**Hand-over after the visit to the rental firm**

They rent equipment to restaurants and canteens and want to add a self-driving indoor delivery robot with four open trays, which carries food out and dishes back. Their customers treat hired units roughly. Their own technicians do the repairs on site, so worn or damaged pieces must come off with hand tools. We plan 3,000 a year. It is a middle-priced product: cost matters, but not above all.

**Carrying**
- 10 kg on each tray, things up to 160 mm tall, at least 360 x 440 mm of surface.
- Tray surfaces between 300 and 1,050 mm above the floor, reachable from front and back.

**Moving**
- 1.2 m/s. Aisles narrow to 700 mm, and it must turn round within 750 mm.
- Ramps of 5 degrees, door strips of 5 mm.
- Fully loaded, it stops from full speed within 0.7 m, on ramps too.
- It may use small markers on the ceiling, but nothing in the floor.

**People**
- It must notice legs and table edges ahead. A push of 50 N against a shin must stop it.
- Anyone must be able to stop it by hand, even if its computers hang.
- Staff choose the table on the robot itself. Guests should find it friendly.

**Size**
- Under 1,400 mm high, so that staff see over it, and under 60 kg.

**Power**
- 15 hours of work on a charge, full again within 8 hours.
- The firm's charging stations stay. They have two sprung contacts, 60 mm apart and 124 mm above the floor, and give 54.6 V and 2 A. A plug-in charger with the same output is also used.
- A technician changes the battery in 10 minutes with the robot standing.

**Surroundings**
- Rooms up to 35 °C, floors mopped daily. Half a litre spilled over the trays must not reach the electrics.

**Design reasoning**

**Turning within 750 mm**

The turning space fixes the layout before anything else. With the driven wheels at the back, 180 mm behind the middle, the front corners would sweep a circle of about 950 mm. So I put two driven wheels on the middle line, 396 mm apart, and four swivel casters 180 mm ahead of and behind them. The body is 519 mm wide and 531 mm deep. It turns about its own middle and sweeps about 660 mm, with the upper rear corners of the side panels outermost.

Loaded, the robot weighs 55 + 40 = 95 kg. A 5 degree ramp asks 95 x 9.81 x sin 5° = 81 N, and I allow 18 N for rolling. On two 165 mm wheels that is 99 x 0.0825 / 2 = 4.1 N m each. A stop at 1.2 m/s² asks 114 N, or 4.7 N m. Bought 6.5 inch hub motors give 5 N m rated and 15 peak, and 1.2 m/s is only 139 rpm, so they drive direct. A geared motor would add a gearbox and make the robot hard to push when it is off.

**Keeping the driven tyres pressed down**

Six supports on an uneven floor can leave a rigidly mounted drive wheel hanging. The frame therefore stands on sprung casters, and each motor hangs on a trailing arm, pivoted 88 mm ahead of the axle and 46 mm above the floor. A coil-over damper, preloaded by 16 mm x 3 N/mm = 48 N, acts 132 mm from the pivot. That puts 48 x 132 / 88 = 72 N on the tyre; the weight of motor and arm brings it to 104 N.

That is too little for braking with a load. A coil that gave each tyre 200 N would leave the empty robot's four casters only 140 of its 540 N. So a rubber stop of 80 N/mm just touches the arm when the trays are empty. Full trays sink the frame about 1.6 mm, and stop and coil together add about 100 N to each tyre. The quick stop then needs a friction of 114 / 400 = 0.29.

The tyre's load stands 32 mm outside the arm: 200 N x 32 mm gives 22 MPa in the axle at its flats, which leaves room for door strips. The arms are drop-forged 6061 aluminium, milled at the axle seat, damper slot and bores. They turn on 10 mm stainless pins in plastic bushes. The pivot forks are sawn from an extrusion, and two dowels in each set the wheel's toe.

**Shelves open at both ends**

A single mast at the back would carry 40 kg about 250 mm in front of it, a constant 98 N m, and would close the rear. I use two pillars beside the trays. They lean back 12 degrees, so the head sits over the rear half and the front of the top tray stays open.

Each pillar is a 90 x 22 mm channel of 3 mm steel on an extruded aluminium foot with M8 bolts. The hardest sideways push at the head is the one that tips the loaded robot: 932 N x 0.2 m / 1.2 m = 155 N. Half of that on each pillar gives about 90 MPa just above the foot, against 235. A steel crossbar joins the tops and carries the head.

A tray is a ribbed ABS moulding, 2.5 mm thick, on three 16 x 8 x 1 mm steel tubes. With all 10 kg on the middle of one tube, it sags about 1.1 mm over the 362 mm between the supports and sees 87 MPa. Steel angles carry the tray and form its raised sides. A loose silicone mat lifts out for washing.

**Steel inside, mouldings outside**

At 3,000 a year, large press tools don't pay. Chassis, deck, uprights and crossbar are laser cut, and bent where needed. The tray brackets come to 24,000 a year and are stamped. The shells are moulded ABS, 3 mm thick. Thermoforming has cheaper tools, but its sheets have no bosses, and these shells need dozens. Extruded sills, held by two screws each, and taped-on foam bumpers take the kicks at floor level.

**Spills above, heat below**

The electrics stand on a 5 mm steel deck under a gasketed lid that laps over the shells. A fan would need openings and would draw in kitchen grease. Instead, the 10 W navigation computer lies with its flat heat sink on the deck, bedded in thermal paste, and room air cools the deck from below.

The charger's 54.6 V means 13 lithium cells in series, so I take a 48 V, 14.5 Ah pack of 65 cells. The same pack with 2.4 Ah cells instead of 2.9 would hold 12 Ah and stop after 14.4 h. It lies low between the wheels in a trough.

**Seeing and stopping**

A lidar looks out through a lit slot round the front. Two depth cameras, toed out 25 degrees with fields of 100, cover 150 degrees. A third looks up at 32 degrees for table edges, and a ceiling camera reads the markers. A sloping 7 inch touchscreen takes orders, and two small displays serve as eyes. Two steel straps behind the head's shell clamp the touchscreen on a foam seal with four screws; bonded, it wouldn't come off with hand tools. The bumpers stand at least 7 mm out from the trays and cover touch switches at front and rear.

The stop button on the back of the head has two contacts. One tells the controller. The other orders the motor driver's quick stop without software; a timer cuts the drive supply after 1.7 s, when the one-second stop is over. A relay then puts a brake resistor across the driver.

Power and stop wires run up one pillar and data up the other, all inside. Motor leads have slack for the arms, and grommets or braided sleeve guard the wires at sheet edges.

**Building and servicing**

Casters, forks and arms go on the chassis first, then the battery trough, the wired rear panel, the deck and its boards. The pillars are built on the bench and set on dowels. Crossbar, head, battery, shells and trays follow. For a battery change, four screws free the rear skirt and two the gate behind it, and the pack slides out backward.

**Check against the brief**

- Trays: sizes met. 180 mm between mat and next tray, about 176 at the screws; mats 413 x 508 mm, 488 at the front notch; surfaces at 367 to 946 mm. The 10 kg are met for the tubes, with 87 MPa against 355; the ABS floor between them has still to be worked out, creep included.
- Aisle and turning: met as drawn, 519 mm wide and about 660 mm swept; to be worked out again for the larger base.
- Height and mass: 1,256 mm, met; 55 kg is the specified mass, about 54.6 kg for the drawn pieces and the rest for wires, to be weighed. Brakes and larger base must add less than 5 kg.
- Speed and ramp: met on torque, 4.1 N m of the rated 5. At a ramp's foot the tyres must drop about 180 x tan 2.5° = 7.9 mm, and the arms allow 88 x sin 5° = 7.7 mm, so grip there isn't shown and has to be worked out with the longer arm travel.
- Stop on a dry level floor: 1.2² / (2 x 1.2) = 0.6 m, met by calculation. The 0.1 m left is used up by a delay of 80 ms before the brakes act, so this is to be tested.
- Stop down a ramp: missed at full speed. I estimate 0.74 m with good grip and 1 m with poor grip, so the controller must hold it to 0.9 m/s on the ramps marked in its map, which brings the longer stop to 1 m x (0.9 / 1.2)², about 0.6 m. Whether that speed will do there is still to be asked of the rental firm. The same limit must hold on wet floors, which staff are to report on the touchscreen; the stop there is to be tested.
- Door strips: there is 20 mm under the body, 18 with full trays. The caster wheels can rise 36 mm x sin 11° = 6.9 mm, and the load takes 1.6 of that, so a 5 mm strip only just fits. This and the shaking of full glasses are to be tested, and may call for slowing.
- Shin push: about 35 N estimated at front and rear, to be tested; missed at the sides, which have no switch. The sills need switched bumpers too, proud of the side panels, which widens the robot.
- Seeing legs and table edges, and reading the ceiling markers: to be tested.
- Stopping by hand: met for a standing adult; the button is 1,222 mm up and works with the computers hung. Missed for children and seated guests, who need a lower button on each side, as a single one would be out of reach from the other. Their place has to be worked out: the present kind would stand 27 mm out from the side panels and be struck in narrow aisles.
- Choosing the table: met by the touchscreen. Whether guests like the eyes is to be tested.
- Running time: 48 V x 14.5 Ah = 696 Wh, and 696 Wh / 40 W = 17.4 h, met by calculation for a new pack; below 15 / 17.4 = 86% of its capacity it misses. The new brakes may take 6 W on average, as 696 Wh / 46 W = 15.1 h, but that leaves nothing for ageing, so thriftier brakes, or larger cells that still charge in time, have to be worked out.
- Charging: 14.5 Ah / 2 A = 7.3 h at full current with the robot switched off. The current falls off as the pack fills, and the diodes before it take some voltage, so the 8 h aren't shown and must be measured before release; the contacts match the stations, and a socket takes the plug.
- Battery change: six screws and two plugs; the time is to be tested.
- Repairs with hand tools: met for trays, outer shells, casters, motors and touchscreen, which are screwed or clamped, and for light diffuser and windows, whose spares are supplied bonded into their shells, which are screwed; missed for bumpers, which are taped. They must be screwed on, on a stiff backing that takes their switches along, as foam holds no screws. How backing, switch and enough foam share the 8 mm in front of the skirt has to be worked out.
- Rough handling: not shown; kicks and knocks on sills, bumpers and shells are to be tested.
- Spill, mopping and 35 °C room: to be tested. I estimate 66 °C at the processor.
- Cost: not costed.

Some weak spots remain. There is no mechanical brake, so it must be parked on the level. Halted on a ramp with its supply cut, it can roll away, so each motor needs a spring-applied brake with a hand release. At the 60 kg limit, with full trays, it must hold over 100 x 9.81 x sin 5° x 0.0825 / 2 = 3.5 N m; it costs some running time, and needs more room than the 9 mm between wheel and arm. Only the rear bumper senses backward, and a hard stop in reverse can lift the front casters, so the controller must back it at no more than 0.3 m/s, from which it stops in 0.04 m. About 48 N backward at the head of the empty robot also lifts them. A guest leaning on it could tip it, sideways too: 540 N x 0.2 m / 1.2 m = 90 N at the head is enough when it is empty. So wheels and casters must stand further apart both ways in a larger base, and the arms must swing further up and down to keep all tyres on the floor at the top and foot of a ramp; how far, within the 750 mm circle, has to be worked out and tested. Even 0.25 m from the middle gives only 540 x 0.25 / 1.2 = 113 N, so a label beside the touchscreen warns against leaning. The model below doesn't have the brakes, the wider wheel and caster spacing, the longer arm travel, the side switches, the lower stop buttons and the screwed bumpers yet, and these hold up its release.

design.py (build123d, millimetres) builds the pieces and their assembly, and ends with product, the parts list, where each made piece names the folder of its shop programs. Its other words: bodies: what moves as one, the first standing still; joins: how the copies of a body hold; joints: a tree, each at 0 in the pose drawn; stops: copies that meet at the end of a range; loops: pins that close a linkage; rolls: how it runs on the floor; springs: their two ends; order: each copy with the way it comes from, and how far; show: about six seconds of the product at work; along: threaded on before the wire is fixed; bends: pressed aside as the other moves; carries: the load of its use; yearly: how many are made in a year; spec: the ratings, loads, sizes and flows of such a product; drives: what moves each axis; tools: tool points with their payload; harnesses: wires and cables with their ends, holds and runs, cut to length. Part 1 of 4:

FILE: design.py
"""Four-tray indoor delivery robot. It drives toward -Y; the origin lies on the floor between the drive wheels."""

import math
from functools import cache

from build123d import *


def tan(degrees):
    return math.tan(math.radians(degrees))


def sin(degrees):
    return math.sin(math.radians(degrees))


def cos(degrees):
    return math.cos(math.radians(degrees))


WIDTH, DEPTH, HEIGHT = 519, 531, 1256
SIDES = (-1, 1)
HANDS = [(1, -1, "left"), (2, 1, "right")]  # copy, side and name, as seen from the front
WALL = 3  # moulded shells
DRAFT = 1
SHUT_OFF = 3  # lean of the edges where a mould's steel shuts on steel
EASE, ROOT_R = 0.4, 1  # radii in the mouldings' inside corners: between walls as a share of the wall, and at the roots of bosses
SEAM = 0.5  # between neighbouring shells
RIB = 1.6
WELL_D, WELL_WALL, WELL_FLOOR = 9.5, 2, 2.5  # sunk seat for a screw's head
BOSS_D, BOSS_PILOT = 7.2, 2.9  # for 3.5 thread-forming screws
INSERT_D, INSERT_L, INSERT_BOSS = 5, 8, 10  # M4 brass inserts in the shells that come off for service
LIMITER_D, LIMITER_BORE, LIMITER_L, LIMITER_SEAM = 9, 6, WALL + 0.2, 0.6  # split steel sleeves that spring into the covers, so that the frame's screws clamp metal and no plastic
LIMITER_SLIDE = 4  # each way in its slot, for the cover's shrinkage and its growth with heat
CLEAR = {3: 3.4, 3.5: 4, 4: 4.5, 5: 5.5, 6: 6.6, 8: 9}  # ISO 273 clearance holes
TAP_DRILL, RUN_OUT = {3: 2.5, 4: 3.3, 5: 4.2, 6: 5, 8: 6.8}, 3
LEAD_IN, STOCK = 0.5, 1  # chamfers; machining stock
DOWEL_D, DOWEL_L = 5, 10  # ISO 2338 m6 pins; the sheets' holes are reamed H7
DOWEL_SEAT = DOWEL_D - 0.02  # reamed under size in forks and feet, which hold the pins by a press fit
DOWEL_SLOT = (7, 5.2)  # the second pin of each pair stands in a slot of the sheet that points at the first

# Base shells
BASE_W, BASE_D, BASE_R, BASE_BOW = 230, 255, 85, 1400  # half width, half depth, corner radius, radius of front and back
SKIRT_Z, SLOT_Z, COWL_Z, COWL_TOP, BASE_TOP = 20, 160, 196, 291, 296  # the lidar looks out between the diffuser and COWL_Z
SKIRT_END, SKIRT_HEEL, SKIRT_FLANGE = 146, 140.5, 46  # the skirts end behind the side panels: at the light band, and over the sill
GATE_POCKET = (16, 3, 0.8)  # in the top of the front skirt, for the stub of the diffuser's gate
SKIRT_SCREWS = [(s * x, -y) for s in SIDES for x, y in ((200, 166), (85, 222))]
REAR_SKIRT_SCREWS = [(s * x, z) for s in SIDES for x, z in ((120, 114), (60, 180))]  # from behind
SHOULDER = [(COWL_Z, 231, 255, 85), (237, 230, 254, 85), (245, 228, 251, 86), (COWL_TOP, 220, 222, 112), (BASE_TOP, 218, 217, 112)]  # height, half width, half depth, corner
COWL_END = 116
COWL_SCREWS = [(s * 160, 172) for s in SIDES]
LID_EDGE, LID_RIM, LID_RIB, LID_RIB_PITCH = 1.5, 3, 5, 70
GASKET_INSET, GASKET_W, GASKET_T = 6, 10, 3  # closed-cell foam under the lid, squeezed by a third
LID_SCREWS = [(s * 115, 180) for s in SIDES]
COWL_NOTCH = (204, 195)  # the pillars' front and back edges
FILTER_X, FILTER_Z, FILTER_L, FILTER_H, FILTER_SLANT = 141, 217, 62, 23, 25  # red windows
SIGHT_W, SIGHT_H, SIGHT_Z = 84, 20, 272  # window in the shoulder
PANE_FLANGE, PANE_T, PANE_DRAFT = 3, 1.5, 0.6
LENS_RISE, LENS_SLOPE, LENS_W, LENS_T = 21, 8, 45, 2  # the light strip's diffuser, the floor of the lidar slot
BUMPER_Z, BUMPER_TOP, BUMPER_END, BUMPER_W, BUMPER_R, BUMPER_BOW = 20, 57, 178, 241, 80, 3000  # it leads the trays all round
BUMPER_ROWS = [(BUMPER_Z, 1, 2), (23, 0, 0), (43, 0, 0), (46, 1.5, 2), (52, 1.5, 2), (55, 2, 3.5), (BUMPER_TOP, 3, 5.5)]  # a bead and a shoulder: height, set back at side and front
SILL_L, SILL_RIM, SILL_R = 2 * (BUMPER_END - SEAM), 35, 3  # the bumpers' bead runs on under each side panel
SILL_TOP, SILL_WALL, SILL_WEB, SILL_SCREW_Z = 56, 2, 2.5, 49
EDGE_Z, EDGE_H, EDGE_T, EDGE_L = 37, 14, 3, 450  # switch strip inside each bumper

# Pillars. Corners of the side view: y, z, radius, and the width of the bevel along the side that follows
PILLAR = [(-178, 36, 60, 24), (184, 36, 70, 24), (200, 255, 130, 24), (104, 405, 200, 24), (140, 690, 2000, 24),
          (244, 1170, 38, 42), (16, 1150, 85, 74), (-96, 745, 3000, 80), (-212, 345, 420, 50)]
PILLAR_X = 213  # the black faces toward the trays
RIM_X, RIM_LEAN = 235, 0.7  # the seam between white and black, at the floor, and its lean
PANEL_EDGE = [(0, 0), (6, 0.5), (10, 4)]  # rounded edge: height over the seam, inset
PANEL_BEVEL = 40  # height over the seam at which the bevel has its full width
CROWN = [(0, 248), (600, WIDTH / 2), (1020, 255), (1180, 236)]  # the outer face seen from the front: z, x
NOTCH_Y, NOTCH_Z, NOTCH_H = -116, 181, 22  # where the lidar slot ends in the panel
COVER_Z = 240  # lower edge of the black cover
COVER_GAP = (-135, 70, 288)  # opening for foot and cables under the lid: y, y, top
PANEL_SCREWS = [(120, 322), (-110, 420), (75, 420), (-40, 620), (100, 620), (15, 820), (141, 820), (66, 1030), (186, 1030)]  # from inside
PANEL_UPPER_SCREW, PANEL_LOWER_SCREW = (-172, 312), (-128, 72)
PANEL_STUD = (128, 72)  # a ball stud holds the lower rear corner in a rubber socket
SILL_SCREWS = [(y, SILL_SCREW_Z) for y, _ in (PANEL_LOWER_SCREW, PANEL_STUD)]
STUD_BALL, STUD_NECK, STUD_COLLAR, STUD_THREAD, STUD_HOLE = 6, 4.8, (8, 2), (3.5, 9), 10
PANEL_BOSS_X, PANEL_SEAT_X, PANEL_BOSS_DEEP = 239, 229, 12  # where panel and cover bear on each other

# Trays
TRAY_W, TRAY_D, TRAY_R, TRAY_T, TRAY_RIB = 426, 515, 50, 2.5, 8
TRAY_COUNT, TRAY_FIRST, TRAY_ROOM = 4, 367, 180  # top of the lowest mat; free height over each
TRAY_NOTCH, TRAY_NOTCH_FLOOR, TRAY_NOTCH_DEEP = 150, 110, 20
TRAY_SWEEP = 8  # the front and back edges fall away toward the corners
TRAY_FLOOR = TRAY_W - 6  # the moulded floor has 1 of play to each of its steel sides
TRAY_RIB_PITCH = 60
MAT_T, MAT_RIB, MAT_RIB_W, MAT_PITCH, MAT_RIBS, MAT_INSET = 1.5, 1, 5, 10, 41, 3.5
TRAY_STACK = TRAY_RIB + TRAY_T + MAT_T + MAT_RIB
TRAY_PITCH = TRAY_ROOM + TRAY_STACK
LEVELS = [TRAY_FIRST - TRAY_STACK + k * TRAY_PITCH for k in range(TRAY_COUNT)]  # tops of the brackets' flanges, on which the trays stand
TRAY_SCREWS = [(s * 190, y) for s in SIDES for y in (-165, 165)]
CARTON, CARTON_Y = (222, 70, 80), -55

# Head
HEAD_Z = LEVELS[-1] + TRAY_STACK + TRAY_ROOM
HEAD_W, HEAD_FRONT, HEAD_BACK = 424, 14, 240
HEAD_SIDE_LEAN, HEAD_BACK_LEAN, FACE_LEAN, ROOF_SLOPE = 7, 3, 10, 19
ROOF_Y, ROOF_R, HEAD_R, HEAD_BACK_R = 194, 110, 45, 14  # where the slope meets the level top, and the blends
FACE_T = 2.5
MASK_T, MASK_FOOT, MASK_PLAY = 2.5, 4, 0.3  # the black sheet behind the face's pane
EYE_W, EYE_H, EYE_PITCH, EYE_UP = 75, 45, 146, 37
SCREEN_W, SCREEN_H, SCREEN_T, SCREEN_DOWN = 186, 106, 2, 82  # cover glass; its middle, down the slope from ROOF_Y
SCREEN_VIEW, SCREEN_BODY = (154, 86), (166, 92, 16)  # 7 inch
SCREEN_SEAL, SCREEN_LEDGE = 0.5, 2.5  # squeezed foam, and the shell's ledge under it
SCREEN_HOLES, SCREEN_THREAD = (75, 75), 7  # M4, in the touchscreen's back
SCREEN_STRAP, SCREEN_GAP = (176, 18), 0.5  # the gap is what the screws have left to squeeze
WARNING_LABEL, WARNING_X = (36, 60, 0.2), 128  # beside the touchscreen
SKY_Y, SKY_D, SKY_Z, SKY_T, SKY_HOLE = 197, 44, 1246, 2, 34  # the ceiling camera's window and its seat
EYE_BOSS, EYE_GAP, EYE_HOLES, EYE_BOARD = 9, 0.5, 86, (96, 50, 1.6)
EYE_SCREWS = [(s * EYE_PITCH / 2 + k * EYE_HOLES / 2, EYE_UP) for s in SIDES for k in SIDES]
HEAD_SCREWS, HEAD_BOSS = [(s * 145, y) for y in (55, 212) for s in SIDES], 15.5
STOP_X, STOP_Z, STOP_HOLE = -80, 1222, 16.4  # on the back of the head, where the roof stiffens it

# Wheels and suspension: the frame stands on four sprung casters, and each drive wheel on a trailing arm with a coil spring and a damper.
# Each tyre carries 104 N when empty; as the load sinks the frame, the rubber travel stop over the arm raises that to 200 N
WHEEL_D, WHEEL_W, TRACK = 165, 46, 396  # 6.5 inch hub motor
AXLE_Z, AXLE_D, AXLE_FLATS, AXLE_BORE, AXLE_OUT, AXLE_PLAY = WHEEL_D / 2, 16, 12, 7.5, 60, 0.1
HUB_D, MAGNET_D, STATOR_D, STATOR_BORE, STACK, SLOTS, MAGNETS = 126, 111, 104, 62, 22, 27, 30
HUB_BEARING, HUB_BEARING_Z = (17, 35, 10), (-22, 7)  # 6003-2RS
ARM_X, ARM_W, ARM_EYE, ARM_BOSS, ARM_DRAFT = 152, 28, 12, 48, 3
ARM_WAIST, ARM_TAIL, ARM_TOP = 84, 94, 100  # heights over the floor: behind the fork, under the damper and under the travel stop
ARM_PAD, ARM_END = (-30, 18), 54
PIVOT_Y, PIVOT_Z, SWING = -88, 46, 5  # low and ahead of the axle, so that driving presses the tyre down and braking unloads it little
CLAMP_T, CLAMP_GAP, CLAMP_SCREWS, CLAMP_THREAD = 8, 0.5, 31, 16  # the gap is what the screws have left to squeeze, at 6 N m
BUSH_BORE, BUSH_D, BUSH_L, BUSH_FLANGE, BUSH_T = 10, 12, 10, 18, 1
FORK_GAP, FORK_WALL, FORK_L, FORK_EDGE = ARM_W + 2 * BUSH_T + 0.8, 5, 48, 11
FORK_Y, FORK_SCREWS, FORK_DOWELS = PIVOT_Y - FORK_EDGE + FORK_L / 2, (17, 16), 36
FORK_W = FORK_GAP + 2 * FORK_WALL
PIN_D, PIN_L, PIN_GROOVE, PIN_GROOVE_W = 9.96, 47, 9.6, 1.1  # grooves to DIN 471
PIN_GRIP = FORK_W + 0.2  # between the grooves; with their play the pin floats by 0.4
BUFFER_D, BUFFER_T, BUFFER_STUD, BUFFER_Y = 25, 25, 10, -14  # rubber travel stop, 80 N/mm; it just touches the arm of the empty robot
DAMPER_Y, DAMPER_Z, DAMPER_L, DAMPER_TRAVEL = 44, 85, 90, (-11.7, 11.3)  # its lower pin, from pin to pin, and out and in from there
DAMPER_PIN, DAMPER_EYE, DAMPER_EYE_W, DAMPER_SLOT, DAMPER_THREAD = 6, 12, 6, 6.4, 14
DAMPER_D, DAMPER_BORE, DAMPER_ROD, DAMPER_PISTON, DAMPER_SEAT = 16, 12, 5, 4, (26, 3)
SPRING_D, SPRING_WIRE, SPRING_L, SPRING_FREE = 24, 2.2, 56, 72  # 3 N/mm
SHOULDER_L, SHOULDER_HEAD, SHOULDER_NECK, SHOULDER_THREAD = 30, (10, 4.5), (3.86, 2.4), (5, 9.5)  # ISO 7379 screw through the damper's lower eye
CASTER_X, CASTER_Y = 135, 180
CASTER_D, CASTER_W, CASTER_TREAD, CASTER_H, CASTER_TRAIL = 75, 56, 18, 96, 20
CASTER_LINK, CASTER_LINK_W, CASTER_EYE, CASTER_SHAFT, CASTER_SWING = 36, 8, 14, 6, (-4, 11)  # its wheels drop 2.5 and rise 7
CASTER_SPRING, CASTER_PERCH = (16, 6.5, 28), 10  # elastomer spring, 30 N/mm, as the empty robot squeezes it; its seat over the axle
CASTER_PLATE, CASTER_SEAT, CASTER_RACE, CASTER_HOLES, CASTER_PIN = 60, 2, 7, 46, 10
CASTERS = [(s * CASTER_X, way * CASTER_Y) for way in SIDES for s in SIDES]
CASTER_SCREWS = [(x + a * CASTER_HOLES / 2, y + b * CASTER_HOLES / 2) for x, y in CASTERS for a in SIDES for b in SIDES]
FORK_H = CASTER_H - PIVOT_Z + FORK_EDGE

# Chassis
SHEET = 2  # brackets; every inside bend radius is one thickness
CHASSIS_T, CHASSIS_INSET, CHASSIS_WINDOW = 5, 10, (100, 120)
CHASSIS_TOP = CASTER_H + CHASSIS_T
WHEEL_BAY, AXLE_BAY = (172, 92), (94, -48, 64)  # inner edge, and half length or both ends
TAB_X, TAB_W, TAB_END = 231, 22, 40  # ears for the side panels and sills
DECK_Z, DECK_T, DECK_INSET, VENT_INSET = 199, CHASSIS_T, 15, 15
DECK_TOP = DECK_Z + DECK_T
POST_D, POST_L, POST_THREAD = 16, DECK_Z - CHASSIS_TOP, 15
POSTS = [(s * 197, way * 108) for way in SIDES for s in SIDES]
STOP_POSTS, STOP_POST_L = [(s * ARM_X, BUFFER_Y) for s in SIDES], DECK_Z - BUFFER_T - ARM_TOP
DAMPERS = [(s * ARM_X, DAMPER_Y) for s in SIDES]
BATTERY, BATTERY_Y, BATTERY_Z, BATTERY_SOCKET = (100, 250, 70), -34, 25, 46  # 13 x 5 cells of size 18650; an XT60 socket in its back
TROUGH_W, TROUGH_FLANGE, TROUGH_END, TROUGH_SCREWS = BATTERY[0] + 2 + 2 * SHEET, 152, 38, (134, 170)
GATE, GATE_Z, GATE_SCREWS, GATE_TAB = (146, 28), 48, 128, 20  # the bar that shuts the battery in
PAD, PAD_R, PAD_SQUEEZE = (90, 24, 6), 2, 2
PAD_SEAT = BATTERY[1] / 2 + PAD[2] - PAD_SQUEEZE  # from the battery's middle
LIDAR_Y, LIDAR_Z, LIDAR_BODY, LIDAR_HEAD, LIDAR_FOOT, LIDAR_HOLES = -172, 136, (54, 42), (48, 19), (60, 3), 48
BRIDGE_W, BRIDGE_FLANGE, BRIDGE_SCREWS = 76, 116, 98  # the lidar's bracket
REAR_Y, REAR_W, REAR_TOP, REAR_FOOT, REAR_SCREWS = 232, 270, 190, 24, [(s * 60, 217) for s in SIDES]
SPEAKER_X, SPEAKER_Z, SPEAKER_W, SPEAKER_CUT, SPEAKER_HOLES, SPEAKER_DEEP = 100, 152, 52, 48, 42, 32
GRILLE_SLOT, GRILLE_PITCH = (4.5, 42), 9
HATCH, HATCH_Z, FLAP_T, FLAP_LAP, FLAP_GRIP = (92, 34), 168, 2, 4, (24, 3, 6)
STRAP, STRAP_X, STRAP_Z, STRAP_STUD, STRAP_BARB = (30, 10), 69, 159, 4, 0.7  # the flap's tether, and where its stud holds
SWITCH_X, SWITCH_CUT, SOCKET_X, SOCKET_HOLE = 20, (28.5, 22), -24, 16.2
DOCK_W, DOCK_H, DOCK_OUT, DOCK_Z, DOCK_WALL, DOCK_PILOT, DOCK_SCREWS = 92, 30, 24, 124, 2, 4, 22
CONTACT_PITCH, CONTACT_D, CONTACT_T, CONTACT_STEM, CONTACT_KNURL, CONTACT_THREAD = 60, 16, 3, 9, 10, 10
CONTACT_L = DOCK_OUT + DOCK_PILOT + 0.3  # proud of the block, so that the screw clamps brass and no plastic
LUG_D, LUG_T, LUG_L, LUG_BARREL = 8, 0.8, 11, (3.4, 5)  # ring terminals
EDGE_LEAD_X, EDGE_LEAD_HOLE = -20, 12
BATTERY_GROMMET = (70, 128)
STRIP_INSET, STRIP_W, STRIP_T, STRIP_RIB, STRIP_END = 20, 8, 2, 10, SKIRT_END + 4  # the LED strip stands on edge on a rib under the diffuser

# Frame
LEAN = 12  # of the uprights
UPRIGHT_X, UPRIGHT_W, UPRIGHT_FLANGE, UPRIGHT_T = PILLAR_X + LIMITER_L, 90, 22, 3
UPRIGHT_LOW, UPRIGHT_OVER_AXLE, UPRIGHT_HIGH, UPRIGHT_EARS = 212, 436, 1116, 1150  # heights on its middle line
BRACKET_L, BRACKET_W, BRACKET_H, BRACKET_RISE, BRACKET_COLLAR = 428, 32, 30, 21, 1.4  # the trays' raised sides
BRACKET_RAMP, BRACKET_END, BRACKET_ROUNDS = 45, 10, (40, 4)
BRACKET_BREAK = 0.25  # hands meet their cut edges, which are brushed
BRACKET_SPAN = 1.5 * TRAY_PITCH * tan(LEAN)  # one row of holes serves every level
BRACKET_SCREWS = [((z + BRACKET_RISE - UPRIGHT_OVER_AXLE) * tan(LEAN) + s * BRACKET_SPAN / 2, z + BRACKET_RISE) for z in LEVELS for s in SIDES]
TUBES, TUBE_W, TUBE_WALL, TUBE_L = (-205, 0, 205), 16, 1, 408
FOOT_W, FOOT_H, FOOT_L, FOOT_WALL, FOOT_BRACE, FOOT_Y = 52, 80, 80, 12, 7, -42
FOOT_BOLTS = [(s * 22, z) for s in SIDES for z in (22, 48)]  # into its back: y, z
FOOT_SOLE = [(-26, s * 28) for s in SIDES]  # into its sole: x, y
FOOT_DOWELS, SOLE_DOWELS = [(s * 30, 35) for s in SIDES], [(-26, s * 14) for s in SIDES]
CROSSBAR_Y, CROSSBAR_Z, CROSSBAR_EDGES, CROSSBAR_FLANGE, CROSSBAR_L = 150, HEAD_Z + WALL, (68, 196), 14, 408
CROSSBAR_EAR, CROSSBAR_HOLES = 24, 52
CROSSBAR_SCREWS = [(CROSSBAR_Y + s * CROSSBAR_HOLES / 2, CROSSBAR_Z + 12) for s in SIDES]
FLOOR_SCREWS = [(x, y) for x, _ in HEAD_SCREWS[:2] for y in (83, 181)]
NECK, NECK_D = (CROSSBAR_Y, 1143), 22  # cable way from pillar to head
HEAD_NOTCH = (CROSSBAR_Y - 40, CROSSBAR_Y + 40, 1155)

# Electrics
PCB_T, PCB_R, PCB_EDGE, PCB_HOLE, STANDOFF = 1.6, 3, 5, 3.2, 8
POWER_BOARD, POWER_AT = (150, 100), (0, 160)
CONTROL_BOARD, CONTROL_AT = (80, 100), (-150, 95)
HEAD_BOARD, HEAD_BOARD_AT = (80, 60), (-90, CROSSBAR_Y)
COMPUTER, COMPUTER_AT, COMPUTER_PORTS = (120, 90), (0, -120), (-24, 0, 24)  # fanless: its flat heat sink lies on the deck, which room air cools from below
DRIVER, DRIVER_AT, DRIVER_HOLES, DRIVER_BASE = (97, 150, 31), (0, 15), (70, 138), 3
RESISTOR, RESISTOR_AT, RESISTOR_HOLES, RESISTOR_FOOT = (47.5, 65.5, 26), (158, 86), (37, 35), 3.5  # the deck is its heat sink
GROMMET_HOLE, GROMMET_BORE, GROMMET_RIM, GROMMET_LIP, GROMMET_BARB = 25, 20, 2.5, 2, 0.8
STUD_X = TAB_X + GROMMET_LIP + STUD_COLLAR[1]  # the tip of the panel's boss
GROMMETS = [(-135, 0), (135, 0), (-135, -96), (105, 110), (105, 165), (-105, 170), (-88, 88)]  # motors, front sensors, battery, rear panel, speakers, brake release
CAMERA, CAMERA_HOLES, CAMERA_THREAD = (38, 20, 18), 28, 6  # stereo camera: wide, high, deep
CAMERA_X, CAMERA_Y, CAMERA_TOE = 119, -220, 25  # the middle of a side camera's back; two fields of 100 degrees span 150
MAST_Y, MAST_KNEE, MAST_TILT, MAST_SEAT = -222, 37, 32, 19  # bracket of the shoulder camera
ANGLE_W, ANGLE_FOOT, ANGLE_SCREW, ANGLE_NOTCH, ANGLE_LIP = 42, 30, 23, 12, 8
SKY_BODY, SKY_LENS, SKY_HOLES, SKY_SEAT = (36, 36, 14), (22, 21), 48, 1208
SKY_STAND_W, SKY_STAND_Y, SKY_STAND_FOOT = 60, 172, 26
MOUNT = (19, 19, 5)  # adhesive cable tie mount
PILLAR_TIES = range(380, 1100, 140)
DECK_TIES = {"left motor": (-98, 0, 0), "right motor": (98, 0, 0), "left foot": (-192, 20, 0), "right foot": (150, -110, 0), "front": (-152, -45, 90),
             "loom 1": (-72, 30, 90), "loom 2": (-72, -40, 90), "mast": (-60, -187, 0), "brake": (96, 78, 0)}  # x, y, heading
CHASSIS_TIES = {"front loop": (-CASTER_X, -184, -90), "rear left": (-62, 160, 0), "rear right": (62, 160, 0), "battery": (70, 84, -90), "rear loop": (CASTER_X, 184, 0)}
SKIRT_TIES = {"front edge": (-1, -80, 130), "front lamp": (-1, -143, 130), "rear edge": (1, 68, 126), "rear plug": (1, 143, 126)}  # front or rear, x, z
CROSSBAR_TIES = {"left neck": (-172, CROSSBAR_Y, 0), "right neck": (140, CROSSBAR_Y, 0), "eye": (10, 92, 0)}

# Bought units
STATOR_SLOT, END_TURNS, AIR_GAP, HUB_WALL, FLUX_RING_T = (15, 4.8), 5, 0.5, 4, 4
CAMERA_LENSES = (-10, 10)
DRIVER_SOCKETS = {"left phases": (-40, 5, 18), "right phases": (40, 5, 18), "left encoder": (-40, -30, 20), "right encoder": (40, -30, 20),
                  "bus": (-40, 45, 13), "supply": (40, 45, 13)}  # x, y, length
USB_SOCKET, RJ45_SOCKET, HEADER, PROCESSOR = (14, 14.5, 7), (21, 16, 13.5), (16, 6, 6), (25, 25, 2)
HEAT_SINK_T, HEAT_SINK_BLOCK, HEAT_SINK_BOSS = 3, (40, 40), 7
COMPUTER_HEADERS = [(-12, 38), (-36, 38)]  # supply, link
SCREEN_SOCKETS, SCREEN_SOCKET_H = {"supply": (-30, 10, 13, 6), "network": (55, 10, 16, 14)}, 3  # on its back: x, y, length, width
SKY_SOCKET = 10  # USB-C, over the ceiling camera's seat
SPEAKER_FLANGE, SPEAKER_BASKET, SPEAKER_MAGNET, SPEAKER_TAG = 0.8, 18, 40, (22, 14)
SWITCH_DEEP, SWITCH_TAB, SWITCH_TABS, SWITCH_POLES, ROCKER_Z, ROCKER_TILT = 17, 9, (0, 10), (-5.5, 5.5), 1.1, 8
RESISTOR_BODY, RESISTOR_TAGS = 27, 88
SOCKET_PINS, SOCKET_BACK = 7.6, 12
STOP_RISE, STOP_TRAVEL, STOP_DEEP, STOP_SOCKET = 27, 4, 34, (12, 7, 6)
CLINCH_HOLE, CLINCH_BODY = {3: 4.2, 4: 5.4, 5: 6.4}, {3: (6.3, 1.5), 4: (7.9, 2), 5: (8.7, 2)}  # self-clinching nuts by thread
SCREW_HEADS = {("ISO7380", 4): (7.6, 2.2, 2.5), ("ISO7380", 5): (9.5, 2.75, 3), ("ISO7380", 6): (10.5, 3.3, 4), ("ISO4762", 6): (10, 6, 5), ("ISO4762", 8): (13, 8, 6),
               ("ISO7045", 3): (5.6, 2.4, None), ("ISO7045", 4): (8, 3.1, None), ("ISO10642", 4): (8.96, 2.48, 2.5), ("ISO10642", 6): (13.44, 3.72, 4),
               ("TAPPING", 2.2): (4.2, 1.8, None), ("TAPPING", 3.5): (6.6, 2.9, None)}  # across, high, key


# ---------------------------------------------------------------- shared outlines and features

UP = (Align.CENTER, Align.CENTER, Align.MIN)
DOWN = (Align.CENTER, Align.CENTER, Align.MAX)
FAR = 1500  # longer than any piece


def rounded(corners, inset=0):
    """A face through anticlockwise corners (u, v, radius), moved in by inset: one size, or one for each side."""
    count = len(corners)
    insets = inset if isinstance(inset, list) else [inset] * count
    points = [Vector(c[0], c[1]) for c in corners]
    turns = []
    for k, point in enumerate(points):
        a, b = (point - points[k - 1]).normalized(), (points[(k + 1) % count] - point).normalized()
        bend = a.cross(b).Z
        tip = point + (b * insets[k - 1] - a * insets[k]) / bend
        radius = corners[k][2] and max(corners[k][2] - math.copysign(1, bend) * (insets[k - 1] + insets[k]) / 2, 0.5)
        half = math.acos(a.dot(b)) / 2
        turns.append((tip - a * radius * math.tan(half), tip + (b - a).normalized() * radius * (1 / math.cos(half) - 1), tip + b * radius * math.tan(half)))
    edges = []
    for k, turn in enumerate(turns):
        if corners[k][2]:
            edges.append(Edge.make_three_point_arc(*turn))
        edges.append(Edge.make_line(turn[2], turns[(k + 1) % count][0]))
    return Face(Wire(edges))


def oblong(width, height, radius, u=0, v=0):
    """The corners of a rectangle about (u, v)."""
    return [(u + a * width / 2, v + b * height / 2, radius) for a, b in ((-1, -1), (1, -1), (1, 1), (-1, 1))]


def tapered(corners, plane, height, draft=DRAFT, inset=0):
    """A prism on a plane that narrows by its draft."""
    return Solid.make_loft([(plane.offset(h) * rounded(corners, inset + abs(h) * tan(draft))).outer_wire() for h in (0, height)], ruled=True)


def block(xs, ys, zs):
    """The room between two values of each axis."""
    (x0, x1), (y0, y1), (z0, z1) = sorted(xs), sorted(ys), sorted(zs)
    return Solid.make_box(x1 - x0, y1 - y0, z1 - z0, Plane((x0, y0, z0)))


def peg(at, way, diameter, length, draft=DRAFT):
    """A cone that starts at a point with this diameter and widens along way."""
    plane = Plane(origin=at, z_dir=way)
    if not draft:
        return Solid.make_cylinder(diameter / 2, length, plane)
    return Solid.make_cone(diameter / 2, diameter / 2 + length * tan(draft), length, plane)


def eased(room, axis, end, wall=WALL):
    """The room inside a moulding, rounded about its floor: its first (0) or last (-1) face along an axis."""
    return room.fillet(EASE * wall, room.faces().sort_by(axis)[end].edges())


def roots(part, room):
    """The square inside corners in which bosses, wells and webs meet the wall round a room."""
    skin, normals = room.shell(), {}
    for face in part.faces():
        for edge in face.edges():
            normals.setdefault(edge, []).append(face.normal_at(edge @ 0.5))
    square = [(edge, n[0] - n[-1]) for edge, n in normals.items() if n[0].get_angle(n[-1]) > 70 and skin.distance_to(edge @ 0.5) < 0.01]
    return [edge for edge, across in square if part.is_inside(edge @ 0.5 + across * 0.1)]


def add_wells(seats, way, length, screw, within=None):
    """Sunk screw seats: each stands on its point and opens along way, through a wall whose outer face is length away."""
    outer = [peg(seat, way, WELL_D + 2 * WELL_WALL, length - 1) for seat in seats]
    add([cone & within for cone in outer] if within else outer)
    add([peg(Vector(seat) + Vector(way) * WELL_FLOOR, way, WELL_D, length) + peg(seat, way, CLEAR[screw], WELL_FLOOR, 0) for seat in seats], mode=Mode.SUBTRACT)


def add_bosses(tips, way, length, deep, within=None, room=None, outside=BOSS_D, pilot=BOSS_PILOT):
    """Bosses for thread-forming screws, each from its tip along way to the wall. They end within one solid, their holes within room."""
    outer = [peg(tip, way, outside, length, DRAFT * 0.75) for tip in tips]
    holes = [peg(tip, way, pilot, deep, -DRAFT * 0.6) for tip in tips]
    add(within & Compound(outer) if within else outer)
    add(room & Compound(holes) if room else holes, mode=Mode.SUBTRACT)


def add_insert_bosses(tips, length, floor=0):
    """Upright bosses, bored for a brass insert; with a floor they are blind."""
    add([peg(tip, (0, 0, 1), INSERT_BOSS, length) for tip in tips])
    add([peg((x, y, z + floor), (0, 0, 1), INSERT_D, length - floor, 0) for x, y, z in tips], mode=Mode.SUBTRACT)


def rib(start, end, z, height):
    """A drafted rib between two points of a wall that lies at z."""
    run = Vector(end) - Vector(start)
    tip = RIB / 2 - abs(height) * tan(DRAFT)
    across = Plane(origin=(*start, z), x_dir=Vector(0, 0, 1).cross(run), z_dir=run)
    return Solid.extrude(across * Face(Wire.make_polygon([(-RIB / 2, 0), (RIB / 2, 0), (tip, height), (-tip, height)])), run)


ANY = (-FAR, FAR)


# ---------------------------------------------------------------- base shells

def plan(z, inset=0, half_w=BASE_W, half_d=BASE_D, corner=BASE_R, front=BASE_BOW):
    """The base seen from above: straight sides, bowed front and back, round corners."""
    cx = half_w - corner
    swing = math.degrees(math.asin(cx / (front - corner)))
    cy, r = half_d - front + (front - corner) * cos(swing), corner - inset
    arc = [(cx + r * cos(a), cy + r * sin(a)) for a in (0, 45, 90 - swing)]
    a, b, c, d = ([Vector(sx * x, sy * y, z) for x, y in arc[::sx * sy]] for sx, sy in ((1, 1), (-1, 1), (-1, -1), (1, -1)))
    bow = Edge.make_three_point_arc
    return Face(Wire([bow(*a), bow(a[2], (0, half_d - inset, z), b[0]), bow(*b), Edge.make_line(b[2], c[0]),
                      bow(*c), bow(c[2], (0, inset - half_d, z), d[0]), bow(*d), Edge.make_line(d[2], a[0])]))


def skirt_body(low, high, inset=0):
    """The skirts' outer form, which widens toward the floor by its draft."""
    with BuildPart() as body:
        loft([plan(z, inset + (z - SLOT_Z) * tan(DRAFT)) for z in (low, high)], ruled=True)
    return body.part


def skirt_reach(way, top):
    """A skirt seen from the side; its lower corner spares the sill."""
    low, step, high = SKIRT_Z - 1, SILL_TOP + SEAM, top + 1
    ends = [(BUMPER_END + (step - low) * tan(SHUT_OFF), low), (DEPTH, low), (DEPTH, high), (SKIRT_HEEL + (high - step) * tan(SHUT_OFF), high), (SKIRT_HEEL, step), (BUMPER_END, step)]
    return Solid.extrude(Face(Wire.make_polygon([(-WIDTH, way * y, z) for y, z in ends])), (2 * WIDTH, 0, 0))


def skirt_room(top):
    return eased(skirt_body(SKIRT_Z - 1, top - WALL, WALL), Axis.Z, -1)


def skirt(way, top):
    """Half of the base's wall with a flange on top; way is -1 at the front and 1 at the back."""
    with BuildPart() as half:
        add(skirt_body(SKIRT_Z, top))
        add(skirt_room(top), mode=Mode.SUBTRACT)
        extrude(plan(top - WALL, SKIRT_FLANGE), WALL, dir=(0, 0, 1), mode=Mode.SUBTRACT)
        add(skirt_reach(way, top), mode=Mode.INTERSECT)
    return half.part


def lead_hole(way):
    """For a switch strip's lead"""
    return peg((-way * EDGE_LEAD_X, way * (BASE_D - 6), EDGE_Z), (0, way, 0), EDGE_LEAD_HOLE, 60, 2)


def light_reach(short=0):
    """The part of the base that the light band takes."""
    return tapered(oblong(2 * WIDTH, DEPTH, 0, 0, -SKIRT_END - short - DEPTH / 2), Plane.XY.offset(SLOT_Z - 2), 2 * LENS_RISE, 3)


def front_skirt_shell():
    """With the rib for the LED strip, and hollow legs that are screwed from below"""
    with BuildPart() as shell:
        add(skirt_body(SLOT_Z, SLOT_Z + STRIP_RIB, STRIP_INSET))
        loft([plan(SLOT_Z + high, STRIP_INSET + RIB - high * tan(DRAFT)) for high in (0, STRIP_RIB)], ruled=True, mode=Mode.SUBTRACT)
        add(light_reach(2), mode=Mode.INTERSECT)
        add(skirt(-1, SLOT_Z))
        add(tapered(oblong(*GATE_POCKET[:2], 1, 0, SEAM + GATE_POCKET[1] / 2 - BASE_D), Plane.XY.offset(SLOT_Z), -GATE_POCKET[2], 10), mode=Mode.SUBTRACT)
        add_wells([(x, y, CHASSIS_TOP + INSERT_L) for x, y in SKIRT_SCREWS], (0, 0, 1), SLOT_Z - CHASSIS_TOP - INSERT_L, 4)
        add_insert_bosses([(x, y, CHASSIS_TOP) for x, y in SKIRT_SCREWS], INSERT_L + WELL_FLOOR)
        fillet(roots(shell.part, skirt_room(SLOT_Z)), ROOT_R)
    return shell.part


def make_front_skirt():
    with BuildPart() as front:
        add(front_skirt_shell())
        add(lead_hole(-1), mode=Mode.SUBTRACT)
    return front.part


def rear_skirt_shell():
    """With four feet that stand on the rear panel: it comes off from behind, and frees the battery"""
    within = skirt_body(SKIRT_Z, COWL_Z, WALL / 2)
    with BuildPart() as shell:
        add(skirt(1, COWL_Z - SEAM))
        add([peg((x, REAR_Y, z), (0, 1, 0), WELL_D + 2 * WELL_WALL, BASE_D - REAR_Y) & within for x, z in REAR_SKIRT_SCREWS])
        fillet(roots(shell.part, skirt_room(COWL_Z - SEAM)), ROOT_R)
    return shell.part


def rear_skirt_openings():
    """Service hatch, dock window, sound slots, screw wells, and holes for the flap's stud and the strip's lead"""
    inside = Plane.XZ.offset(10 - BASE_D)
    shapes = [oblong(*HATCH, 6, 0, HATCH_Z), oblong(DOCK_W + 2, DOCK_H + 2, 4, 0, DOCK_Z)]
    shapes += [oblong(*GRILLE_SLOT, 1.5, s * SPEAKER_X + k * GRILLE_PITCH, SPEAKER_Z) for s in SIDES for k in range(-2, 3)]
    wells = [peg((x, REAR_Y + WELL_FLOOR, z), (0, 1, 0), WELL_D, 60) + peg((x, REAR_Y, z), (0, 1, 0), CLEAR[4], WELL_FLOOR, 0) for x, z in REAR_SKIRT_SCREWS]
    return [*[tapered(shape, inside, -60, -2) for shape in shapes], *wells, peg((STRAP_X, BASE_D - 6, STRAP_Z), (0, 1, 0), STRAP_STUD, 60), lead_hole(1)]


def make_rear_skirt():
    with BuildPart() as rear:
        add(rear_skirt_shell())
        add(rear_skirt_openings(), mode=Mode.SUBTRACT)
    return rear.part


@cache
def cowl_body(wall=0):
    """The base above the lidar slot; with wall, the room inside it."""
    rows = SHOULDER[:-1]
    if wall:
        (z0, *low), (z1, *high) = SHOULDER[2:4]
        top = COWL_TOP - wall
        part = (top + 0.4 * wall - z0) / (z1 - z0)
        rows = [(z - 0.4 * wall, *sizes) for z, *sizes in SHOULDER[:3]] + [(top, *[a + (b - a) * part for a, b in zip(low, high)])]
    with BuildPart() as body:
        loft([plan(z, wall, *sizes) for z, *sizes in rows], ruled=True)
    return body.part


def cowl_reach(way, lean=DRAFT):
    """The part of the base that one cowl takes; lean is that of the pillars' notches, from the roof down."""
    x, edge, level = PILLAR_X - SEAM, COWL_NOTCH[way > 0], COVER_Z - 2
    kept = [(-x, 0), (x, 0), (x, edge), (WIDTH, edge), (WIDTH, DEPTH), (-WIDTH, DEPTH), (-WIDTH, edge), (-x, edge)]
    above = tapered([(way * u, way * v, 0) for u, v in kept], Plane.XY.offset(level), BASE_TOP - level, lean, (COWL_TOP - level) * (tan(DRAFT) - tan(lean)))
    end = tapered(oblong(WIDTH, DEPTH / 2, 0, 0, way * (COWL_END + DEPTH / 4)), Plane.XY.offset(COWL_Z - 2), BASE_TOP - COWL_Z, SHUT_OFF)
    return end & (above + block(ANY, ANY, (0, level)))


def cowl(way):
    """One end of the base's shoulder, with a roof for the lid's gasket to seal on and a notch for each pillar."""
    boss = INSERT_L + 1 + WELL_WALL
    with BuildPart() as end:
        add(cowl_body())
        add(eased(cowl_body(WALL).solid(), Axis.Z, -1), mode=Mode.SUBTRACT)
        add(cowl_reach(way), mode=Mode.INTERSECT)
        add_wells([(x, way * y, DECK_TOP) for x, y in COWL_SCREWS], (0, 0, 1), COWL_TOP - DECK_TOP, 4)
        add_insert_bosses([(x, way * y, COWL_TOP - boss) for x, y in LID_SCREWS], boss, WELL_WALL)
    return end.part


def sensor_opening(side, inset=0, draft=DRAFT):
    """A window in the front cowl, drawn toward the front: 0 in the shoulder, -1 and 1 the slanted red ones."""
    corners = oblong(SIGHT_W, SIGHT_H, 8, 0, SIGHT_Z)
    if side:
        corners = [(u + side * (v - FILTER_Z) * tan(FILTER_SLANT), v, r) for u, v, r in oblong(FILTER_L, FILTER_H, 8, side * FILTER_X, FILTER_Z)]
    return tapered(corners, Plane.XZ.offset(SHOULDER[-1][2] + 15 * abs(side)), 70, -draft, inset)


def make_front_cowl():
    with BuildPart() as front:
        add(cowl(-1))
        add([sensor_opening(side) for side in (-1, 0, 1)], mode=Mode.SUBTRACT)
    return front.part


def make_rear_cowl():
    return cowl(1)


def sensor_window(side):
    """A tinted pane, flush in the cowl, with a flange that is bonded behind the wall."""
    with BuildPart() as pane:
        add(sensor_opening(side, 0, -PANE_DRAFT) & cowl_body())
        add(sensor_opening(side, -PANE_FLANGE, PANE_DRAFT) & cowl_body(WALL))
        add(cowl_body(WALL + PANE_T), mode=Mode.SUBTRACT)
        add(eased(sensor_opening(side, PANE_T, -PANE_DRAFT) & cowl_body(PANE_T), Axis.Y, 0, PANE_T), mode=Mode.SUBTRACT)
    return pane.part


def make_shoulder_window():
    return sensor_window(0)


def make_left_filter():
    return sensor_window(-1)


def make_right_filter():
    return sensor_window(1)


def lid_hollow():
    """The room for the gasket inside the lid's rim"""
    with BuildPart() as hollow:
        loft([plan(z, LID_RIM + (z - COWL_TOP) * tan(30), *SHOULDER[-2][1:]) for z in (COWL_TOP, BASE_TOP - WALL)], ruled=True)
    return hollow.part


def make_base_lid():
    """A cap that laps over both cowls, so that spills run off outside."""
    under = BASE_TOP - WALL
    with BuildPart() as lid:
        loft([*[plan(COWL_TOP + high, high * tan(2 * DRAFT), *SHOULDER[-2][1:]) for high in (0, LID_EDGE)], plan(BASE_TOP, 0, *SHOULDER[-1][1:])], ruled=True)
        add(lid_hollow(), mode=Mode.SUBTRACT)
        add(tapered(oblong(2 * (PILLAR_X - SEAM), DEPTH, 0), Plane.XY.offset(COWL_TOP), BASE_TOP - COWL_TOP), mode=Mode.INTERSECT)
        along = [rib((k * LID_RIB_PITCH, 6 - COWL_END), (k * LID_RIB_PITCH, COWL_END - 6), under, -LID_RIB) for k in range(-2, 3)]
        across = [rib((-2.2 * LID_RIB_PITCH, k * LID_RIB_PITCH), (2.2 * LID_RIB_PITCH, k * LID_RIB_PITCH), under, -LID_RIB) for k in (-1.5, -0.5, 0.5, 1.5)]
        add(along + across)
        add([peg((x, y, COWL_TOP), (0, 0, 1), INSERT_BOSS, under - COWL_TOP) for x, y in LID_HOLES])  # pads that set the gasket's squeeze
        with Locations(*[(x, y, BASE_TOP) for x, y in LID_HOLES]):
            CounterSinkHole(CLEAR[4] / 2, SCREW_HEADS["ISO10642", 4][0] / 2, counter_sink_angle=90)
    return lid.part


def make_lid_gasket():
    """A closed ring: it seals on both cowls, and between them its edge presses on the pillars' covers"""
    with BuildPart() as gasket:
        extrude(plan(0, GASKET_INSET, *SHOULDER[-2][1:]), GASKET_T)
        extrude(plan(0, GASKET_INSET + GASKET_W, *SHOULDER[-2][1:]), GASKET_T, mode=Mode.SUBTRACT)
    return gasket.part


def diffuser_body(wall=0):
    low, high = SLOT_Z - bool(wall), SLOT_Z + LENS_RISE - wall
    with BuildPart() as body:
        loft([plan(z, SEAM + 1.2 * wall + (z - SLOT_Z) * LENS_SLOPE / LENS_RISE) for z in (low, high)], ruled=True)
        loft([plan(z, LENS_W - wall - (z - SLOT_Z) * tan(3)) for z in (low, high)], ruled=True, mode=Mode.SUBTRACT)
        if wall:
            fillet(body.faces().sort_by(Axis.Z)[-1].edges(), EASE * wall)
        add(light_reach(), mode=Mode.INTERSECT)
    return body.part


def make_light_diffuser():
    with BuildPart() as lens:
        add(diffuser_body())
        add(diffuser_body(LENS_T), mode=Mode.SUBTRACT)
    return lens.part


def edge_band(length, height, thick):
    """A band on the skirt's front, at the height of the switch strip."""
    with BuildPart() as band:
        add(skirt_body(EDGE_Z - height / 2, EDGE_Z + height / 2, -thick))
        add(block((-length / 2, length / 2), (-FAR, -BUMPER_END), ANY), mode=Mode.INTERSECT)
    return band.part


def make_bumper():
    """Skinned foam: about 35 N on 40 mm of its length closes the switch strip behind it."""
    with BuildPart() as bumper:
        loft([plan(z, 0, BUMPER_W - side, DEPTH / 2 - front, BUMPER_R, BUMPER_BOW) for z, side, front in BUMPER_ROWS], ruled=True)
        add(block(ANY, (-FAR, -BUMPER_END), ANY), mode=Mode.INTERSECT)
        add(edge_band(EDGE_L + 2, EDGE_H + 1, EDGE_T + 0.2), mode=Mode.SUBTRACT)
        add(skirt_body(0, SLOT_Z), mode=Mode.SUBTRACT)
    return bumper.part


def sill_section():
    """Outline and hollow of the extruded sill, whose back lies on x = 0."""
    out = BUMPER_W - TAB_X
    outline = [(0, BUMPER_Z, 1), (out, BUMPER_Z, SILL_R), (out, SILL_RIM, SILL_R), (SILL_WEB, SILL_RIM, 1), (SILL_WEB, SILL_TOP, 1), (0, SILL_TOP, 1)]
    hollow = oblong(out - SILL_WALL - SILL_WEB, SILL_RIM - BUMPER_Z - 2 * SILL_WALL, 1, (out - SILL_WALL + SILL_WEB) / 2, (SILL_RIM + BUMPER_Z) / 2)
    return outline, hollow


def make_side_sill():
    """It spans two ears of the chassis, and keeps shoes and mops off the drive wheel."""
    outline, hollow = sill_section()
    with BuildPart() as sill:
        extrude(Plane.XZ * rounded(outline), SILL_L / 2, both=True)
        extrude(Plane.XZ * rounded(hollow), SILL_L / 2, both=True, mode=Mode.SUBTRACT)
        cut_holes(Plane.YZ, SILL_WEB, (CLEAR[5], SILL_SCREWS))
    return sill.part


# ---------------------------------------------------------------- pillars

RIM = Plane(origin=(RIM_X, 0, 0), x_dir=(0, 1, 0), z_dir=(cos(RIM_LEAN), 0, sin(RIM_LEAN)))


@cache
def panel_body(wall=0):
    """The white panel's outer form: a rounded edge, a bevel and a crowned face. With wall, the room inside it."""
    rows = [(-1, wall - 0.1) if wall and not high else (high - wall * (0.4 if inset < 1 else 0.8), inset + wall * (1 if inset < 1 else 0.6)) for high, inset in PANEL_EDGE]
    rows.append((PANEL_BEVEL - 0.8 * wall, [corner[3] + 0.6 * wall for corner in PILLAR]))
    with BuildPart() as body:
        loft([RIM.offset(high) * rounded(PILLAR, inset) for high, inset in rows], ruled=True)
        with BuildSketch(Plane.XZ):
            with BuildLine():
                low, middle, shoulder, high = [(x - wall, z) for z, x in CROWN]
                TangentArc(middle, low, tangent=(0, -1))
                rise = TangentArc(middle, shoulder, tangent=(0, 1))
                TangentArc(shoulder, high, tangent=rise % 1)
                Polyline(high, (0, high[1]), (0, low[1]), low)
            make_face()
        extrude(amount=DEPTH, both=True, mode=Mode.INTERSECT)
    return body.part


def panel_notch(wall=0):
    notch = [(-DEPTH / 2, NOTCH_Z - NOTCH_H * 0.8, 0), (NOTCH_Y, NOTCH_Z - NOTCH_H / 2, 4), (NOTCH_Y, NOTCH_Z + NOTCH_H / 2, 4), (-DEPTH / 2, NOTCH_Z + NOTCH_H * 0.8, 0)]
    return tapered(notch, Plane.YZ.offset(BASE_W), 30, -DRAFT, -wall)

@cache
def make_right_panel():
    middle = panel_body(WALL / 2)
    within = middle + block((PILLAR_X, RIM_X), ANY, ANY)
    crease = panel_body(WALL).faces().filter_by(GeomType.CYLINDER).edges().filter_by(GeomType.LINE, reverse=True)  # between crown and bevel
    room = panel_body(WALL).fillet(EASE * WALL, crease)
    with BuildPart() as panel:
        add(panel_body())
        add(room, mode=Mode.SUBTRACT)
        add(panel_notch(WELL_WALL) & middle)  # the notch's walls turn in toward the base
        add(panel_notch(), mode=Mode.SUBTRACT)
        add_bosses([(PANEL_BOSS_X, y, z) for y, z in PANEL_SCREWS] + [(STUD_X, *PANEL_STUD)], (1, 0, 0), 30, 30, middle, panel_body(WALL))
        add_wells([(PANEL_SEAT_X, *PANEL_UPPER_SCREW)], (1, 0, 0), 35, 3.5, within)
        add_wells([(TAB_X, *PANEL_LOWER_SCREW)], (1, 0, 0), 35, 5, within)  # a size over its screw, as the cover locates the panel
        fillet(roots(panel.part, room), ROOT_R)
    return panel.part


def make_left_panel():
    with BuildPart() as panel:
        add(make_right_panel())
        mirror(about=Plane.YZ, mode=Mode.REPLACE)
    return panel.part


@cache
def cover_body(wall=0):
    """The black side of a pillar, from its flat face to the seam; with wall, the room inside it."""
    with BuildPart() as body:
        loft([RIM.offset(bool(wall)) * rounded(PILLAR, SEAM + wall), RIM.offset(-30) * rounded(PILLAR, SEAM + wall + 30 * tan(5))], ruled=True)
        add(block((PILLAR_X + wall, FAR), ANY, ANY), mode=Mode.INTERSECT)
    return body.part


def cover_openings():
    """Below the lid the cover ends, and spares the upright's foot; at the top the cables pass into the head."""
    y0, y1, top = COVER_GAP
    end = [(-DEPTH, 0, 0), (DEPTH, 0, 0), (DEPTH, COVER_Z, 0), (y1, COVER_Z, 0), (y1, top, 8), (y0, top, 8), (y0, COVER_Z, 0), (-DEPTH, COVER_Z, 0)]
    return [tapered(end, Plane.YZ.offset(PILLAR_X - 1), 30, SHUT_OFF), peg((PILLAR_X + WALL + 1, *NECK), (-1, 0, 0), NECK_D, WALL + 2, SHUT_OFF)]


@cache
def make_right_cover():
    """Two round holes at the lowest tray locate it; all above are slots along the upright"""
    with BuildPart() as cover:
        add(cover_body())
        add(eased(cover_body(WALL), Axis.X, 0), mode=Mode.SUBTRACT)
        add_wells([(PANEL_BOSS_X, y, z) for y, z in PANEL_SCREWS], (-1, 0, 0), PANEL_BOSS_X - PILLAR_X, 3.5)
        add_bosses([(PANEL_SEAT_X, *PANEL_UPPER_SCREW)], (-1, 0, 0), PANEL_SEAT_X - PILLAR_X - 1, PANEL_BOSS_DEEP)
        fillet(roots(cover.part, cover_body(WALL)), ROOT_R)
        add(cover_openings(), mode=Mode.SUBTRACT)
        with BuildSketch(Plane.YZ.offset(PILLAR_X)):
            with Locations(*BRACKET_SCREWS[:2]):
                Circle(LIMITER_D / 2)
            with Locations(*BRACKET_SCREWS[2:], *CROSSBAR_SCREWS):
                SlotCenterToCenter(2 * LIMITER_SLIDE, LIMITER_D, rotation=90 - LEAN)
        extrude(amount=WALL, mode=Mode.SUBTRACT)
    return cover.part


def make_left_cover():
    with BuildPart() as cover:
        add(make_right_cover())
        mirror(about=Plane.YZ, mode=Mode.REPLACE)
    return cover.part


# ---------------------------------------------------------------- trays

def tray_corners():
    w, d, deep = TRAY_FLOOR / 2, TRAY_D / 2, TRAY_NOTCH_DEEP
    notch = [(-TRAY_NOTCH / 2, -d, 14), (-TRAY_NOTCH_FLOOR / 2, deep - d, 14), (TRAY_NOTCH_FLOOR / 2, deep - d, 14), (TRAY_NOTCH / 2, -d, 14)]
    back = [(w, d - TRAY_SWEEP, TRAY_R), (TRAY_NOTCH / 2, d, BASE_BOW), (-TRAY_NOTCH / 2, d, BASE_BOW), (-w, d - TRAY_SWEEP, TRAY_R)]
    return [(-w, TRAY_SWEEP - d, TRAY_R), *notch, (w, TRAY_SWEEP - d, TRAY_R), *back]


def make_tray():
    """Stands on its ribs at z = 0; its rim ends 1 higher, clear of the bends of its sides."""
    top = Plane.XY.offset(TRAY_RIB + TRAY_T)
    with BuildPart() as tray:
        add(tapered(tray_corners(), top, 1 - TRAY_RIB - TRAY_T))
        add(eased(tapered(tray_corners(), Plane.XY, TRAY_RIB, inset=TRAY_T), Axis.Z, -1, TRAY_T), mode=Mode.SUBTRACT)
        half, lines = TRAY_FLOOR / 2 - 1.5, [(k + 0.5) * TRAY_RIB_PITCH for k in range(-3, 3)]
        ribs = [rib((-half, y), (half, y), TRAY_RIB, -TRAY_RIB) for y in lines]
        for x in lines:  # ribs along, broken for the steel tubes
            back = TRAY_D / 2 - 1.5 - TRAY_SWEEP * max(2 * abs(x) - TRAY_NOTCH, 0) / (TRAY_FLOOR - TRAY_NOTCH)
            front = back - TRAY_NOTCH_DEEP * (abs(x) < TRAY_NOTCH / 2)
            ends = [-front, *[y + s * (TUBE_W / 2 + SEAM) for y in TUBES for s in SIDES], back]
            ribs += [rib((x, y0), (x, y1), TRAY_RIB, -TRAY_RIB) for y0, y1 in zip(ends[::2], ends[1::2])]
        add(ribs)
        add_wells([(x, y, 0) for x, y in TRAY_SCREWS], (0, 0, 1), TRAY_RIB + TRAY_T, 5)  # a size over their screws: they take up the frame's width
    return tray.part


def make_mat():
    with BuildPart() as mat:
        with BuildSketch(Plane.XZ):
            with Locations((0, MAT_T)):
                with GridLocations(MAT_PITCH, 0, MAT_RIBS, 1):
                    Trapezoid(MAT_RIB_W + MAT_RIB, MAT_RIB, 45, align=(Align.CENTER, Align.MIN))
            Rectangle(TRAY_W, MAT_T, align=(Align.CENTER, Align.MIN))
        extrude(amount=TRAY_D / 2, both=True)
        extrude(rounded(tray_corners(), MAT_INSET), MAT_T + MAT_RIB, dir=(0, 0, 1), mode=Mode.INTERSECT)
    return mat.part


def make_carton():
    with BuildPart() as carton:
        Box(*CARTON, align=UP)
        fillet(carton.edges(), 1)
    return carton.part


# ---------------------------------------------------------------- head

FACE = Plane(origin=(0, HEAD_FRONT, HEAD_Z), x_dir=(1, 0, 0), z_dir=(0, -cos(FACE_LEAN), sin(FACE_LEAN)))
ROOF = Plane(origin=(0, ROOF_Y - SCREEN_DOWN * cos(ROOF_SLOPE), HEIGHT - SCREEN_DOWN * sin(ROOF_SLOPE)), x_dir=(1, 0, 0), z_dir=(0, -sin(ROOF_SLOPE), cos(ROOF_SLOPE)))
NAPE = Plane(origin=(STOP_X, HEAD_BACK - (STOP_Z - HEAD_Z) * tan(HEAD_BACK_LEAN), STOP_Z), x_dir=(-1, 0, 0), z_dir=(0, cos(HEAD_BACK_LEAN), sin(HEAD_BACK_LEAN)))


def roof_z(y):
    return HEIGHT - max(ROOF_Y - y, 0) * tan(ROOF_SLOPE)


@cache
def head_body(wall=0):
    """The head's outer form, running on past its face and underside; with wall, the room inside it."""
    low, front, top = HEAD_Z - 10, HEAD_FRONT - 20, HEIGHT - wall
    back = [HEAD_BACK - wall / cos(HEAD_BACK_LEAN) - (z - HEAD_Z) * tan(HEAD_BACK_LEAN) for z in (low, top)]
    half = [HEAD_W / 2 - wall - (z - HEAD_Z) * tan(HEAD_SIDE_LEAN) for z in (low, HEIGHT + 1)]
    side = [(front, low, 0), (back[0], low, 0), (back[1], top, 0), (ROOF_Y + wall * tan(ROOF_SLOPE / 2), top, ROOF_R - wall), (front, roof_z(front) - wall / cos(ROOF_SLOPE), 0)]
    with BuildPart() as body:
        extrude(Plane.YZ * rounded(side), HEAD_W, both=True)
        with BuildSketch(Plane.XZ):
            Polygon((-half[0], low), (half[0], low), (half[1], HEIGHT + 1), (-half[1], HEIGHT + 1), align=None)
        extrude(amount=DEPTH, both=True, mode=Mode.INTERSECT)
        fillet([e for e in body.edges() if abs(e.center().X) > 1 and e.bounding_box().min.Z > HEAD_Z], HEAD_R - wall)
        fillet([e for e in body.faces().sort_by(Axis.Y)[-1].edges() if e.center().Z > HEAD_Z], HEAD_BACK_R - wall)
    return body.part


def roof_prism(width, height, radius, deep):
    """A pocket whose floor lies in the sloping roof and whose walls stand upright, along the mould's pull."""
    floor = ROOF.offset(-deep)
    with BuildPart() as pocket:
        loft([floor * rounded(oblong(width, height, radius)), Pos(0, 0, 12) * (floor * rounded(oblong(width, height, radius), -12 * tan(2)))], ruled=True)
    return pocket.part


def head_notches():
    """Room for the crossbar's ends and the cables, behind the pillars"""
    y0, y1, top = HEAD_NOTCH
    notch = Plane.YZ.offset(-WIDTH / 2) * rounded([(y0 - 3, HEAD_Z - 11, 0), (y1 + 3, HEAD_Z - 11, 0), (y1, top, 4), (y0, top, 4)])
    return Solid.extrude(notch, (WIDTH, 0, 0))


def stop_hole():
    return peg(NAPE.origin - NAPE.z_dir * (WALL + 1), (0, 1, 0), STOP_HOLE, 60)


def head_hood():
    middle = head_body(WALL / 2)
    with BuildPart() as shell:
        add(head_body())
        add(head_body(WALL), mode=Mode.SUBTRACT)
        split(bisect_by=Plane.XY.offset(HEAD_Z), keep=Keep.TOP)
        split(bisect_by=FACE, keep=Keep.BOTTOM)
        add(roof_prism(SCREEN_W + 6, SCREEN_H + 8, 9, SCREEN_T + SCREEN_SEAL + SCREEN_LEDGE) & middle)  # ledge under the touchscreen
        add(roof_prism(SCREEN_W + 0.6, SCREEN_H + 2, 6, SCREEN_T + SCREEN_SEAL), mode=Mode.SUBTRACT)
        add(Pos(0, -1, 0) * roof_prism(SCREEN_BODY[0] + 2, SCREEN_BODY[1] + 4, 2, SCREEN_T + SCREEN_SEAL + 4), mode=Mode.SUBTRACT)
        add(peg((0, SKY_Y, SKY_Z - 2.5), (0, 0, 1), SKY_D + 4, 14, 30) & middle)  # level bowl for the ceiling camera
        add(peg((0, SKY_Y, SKY_Z), (0, 0, 1), SKY_D + 0.6, 14, 30), mode=Mode.SUBTRACT)
        add(peg((0, SKY_Y, SKY_Z - 8), (0, 0, 1), SKY_HOLE, 10, 0), mode=Mode.SUBTRACT)
        add(head_notches(), mode=Mode.SUBTRACT)
        add_bosses([(x, y, roof_z(y) - HEAD_BOSS) for x, y in HEAD_SCREWS], (0, 0, 1), HEAD_BOSS + 5, HEAD_BOSS - WALL - 1, middle)
    return shell.part


def make_head_shell():
    with BuildPart() as shell:
        add(head_hood())
        add(stop_hole(), mode=Mode.SUBTRACT)
    return shell.part


def face_corners(wall=0):
    """The outline of the head's open front."""
    high = (roof_z(HEAD_FRONT) - wall / cos(ROOF_SLOPE) - HEAD_Z) / (cos(FACE_LEAN) - sin(FACE_LEAN) * tan(ROOF_SLOPE))
    low_x = HEAD_W / 2 - wall
    top_x = low_x - high * tan(HEAD_SIDE_LEAN)
    return [(-low_x, 0, 2), (low_x, 0, 2), (top_x, high, HEAD_R + 3 - wall), (-top_x, high, HEAD_R + 3 - wall)]


def make_face_window():
    """One closed pane, bonded all round. In its own axes; its back lies on z = 0."""
    with BuildPart() as face:
        loft([Plane.XY.offset(z) * rounded(face_corners(), inset) for z, inset in ((0, 0), (FACE_T - 1, 0), (FACE_T, 1))], ruled=True)
    return face.part
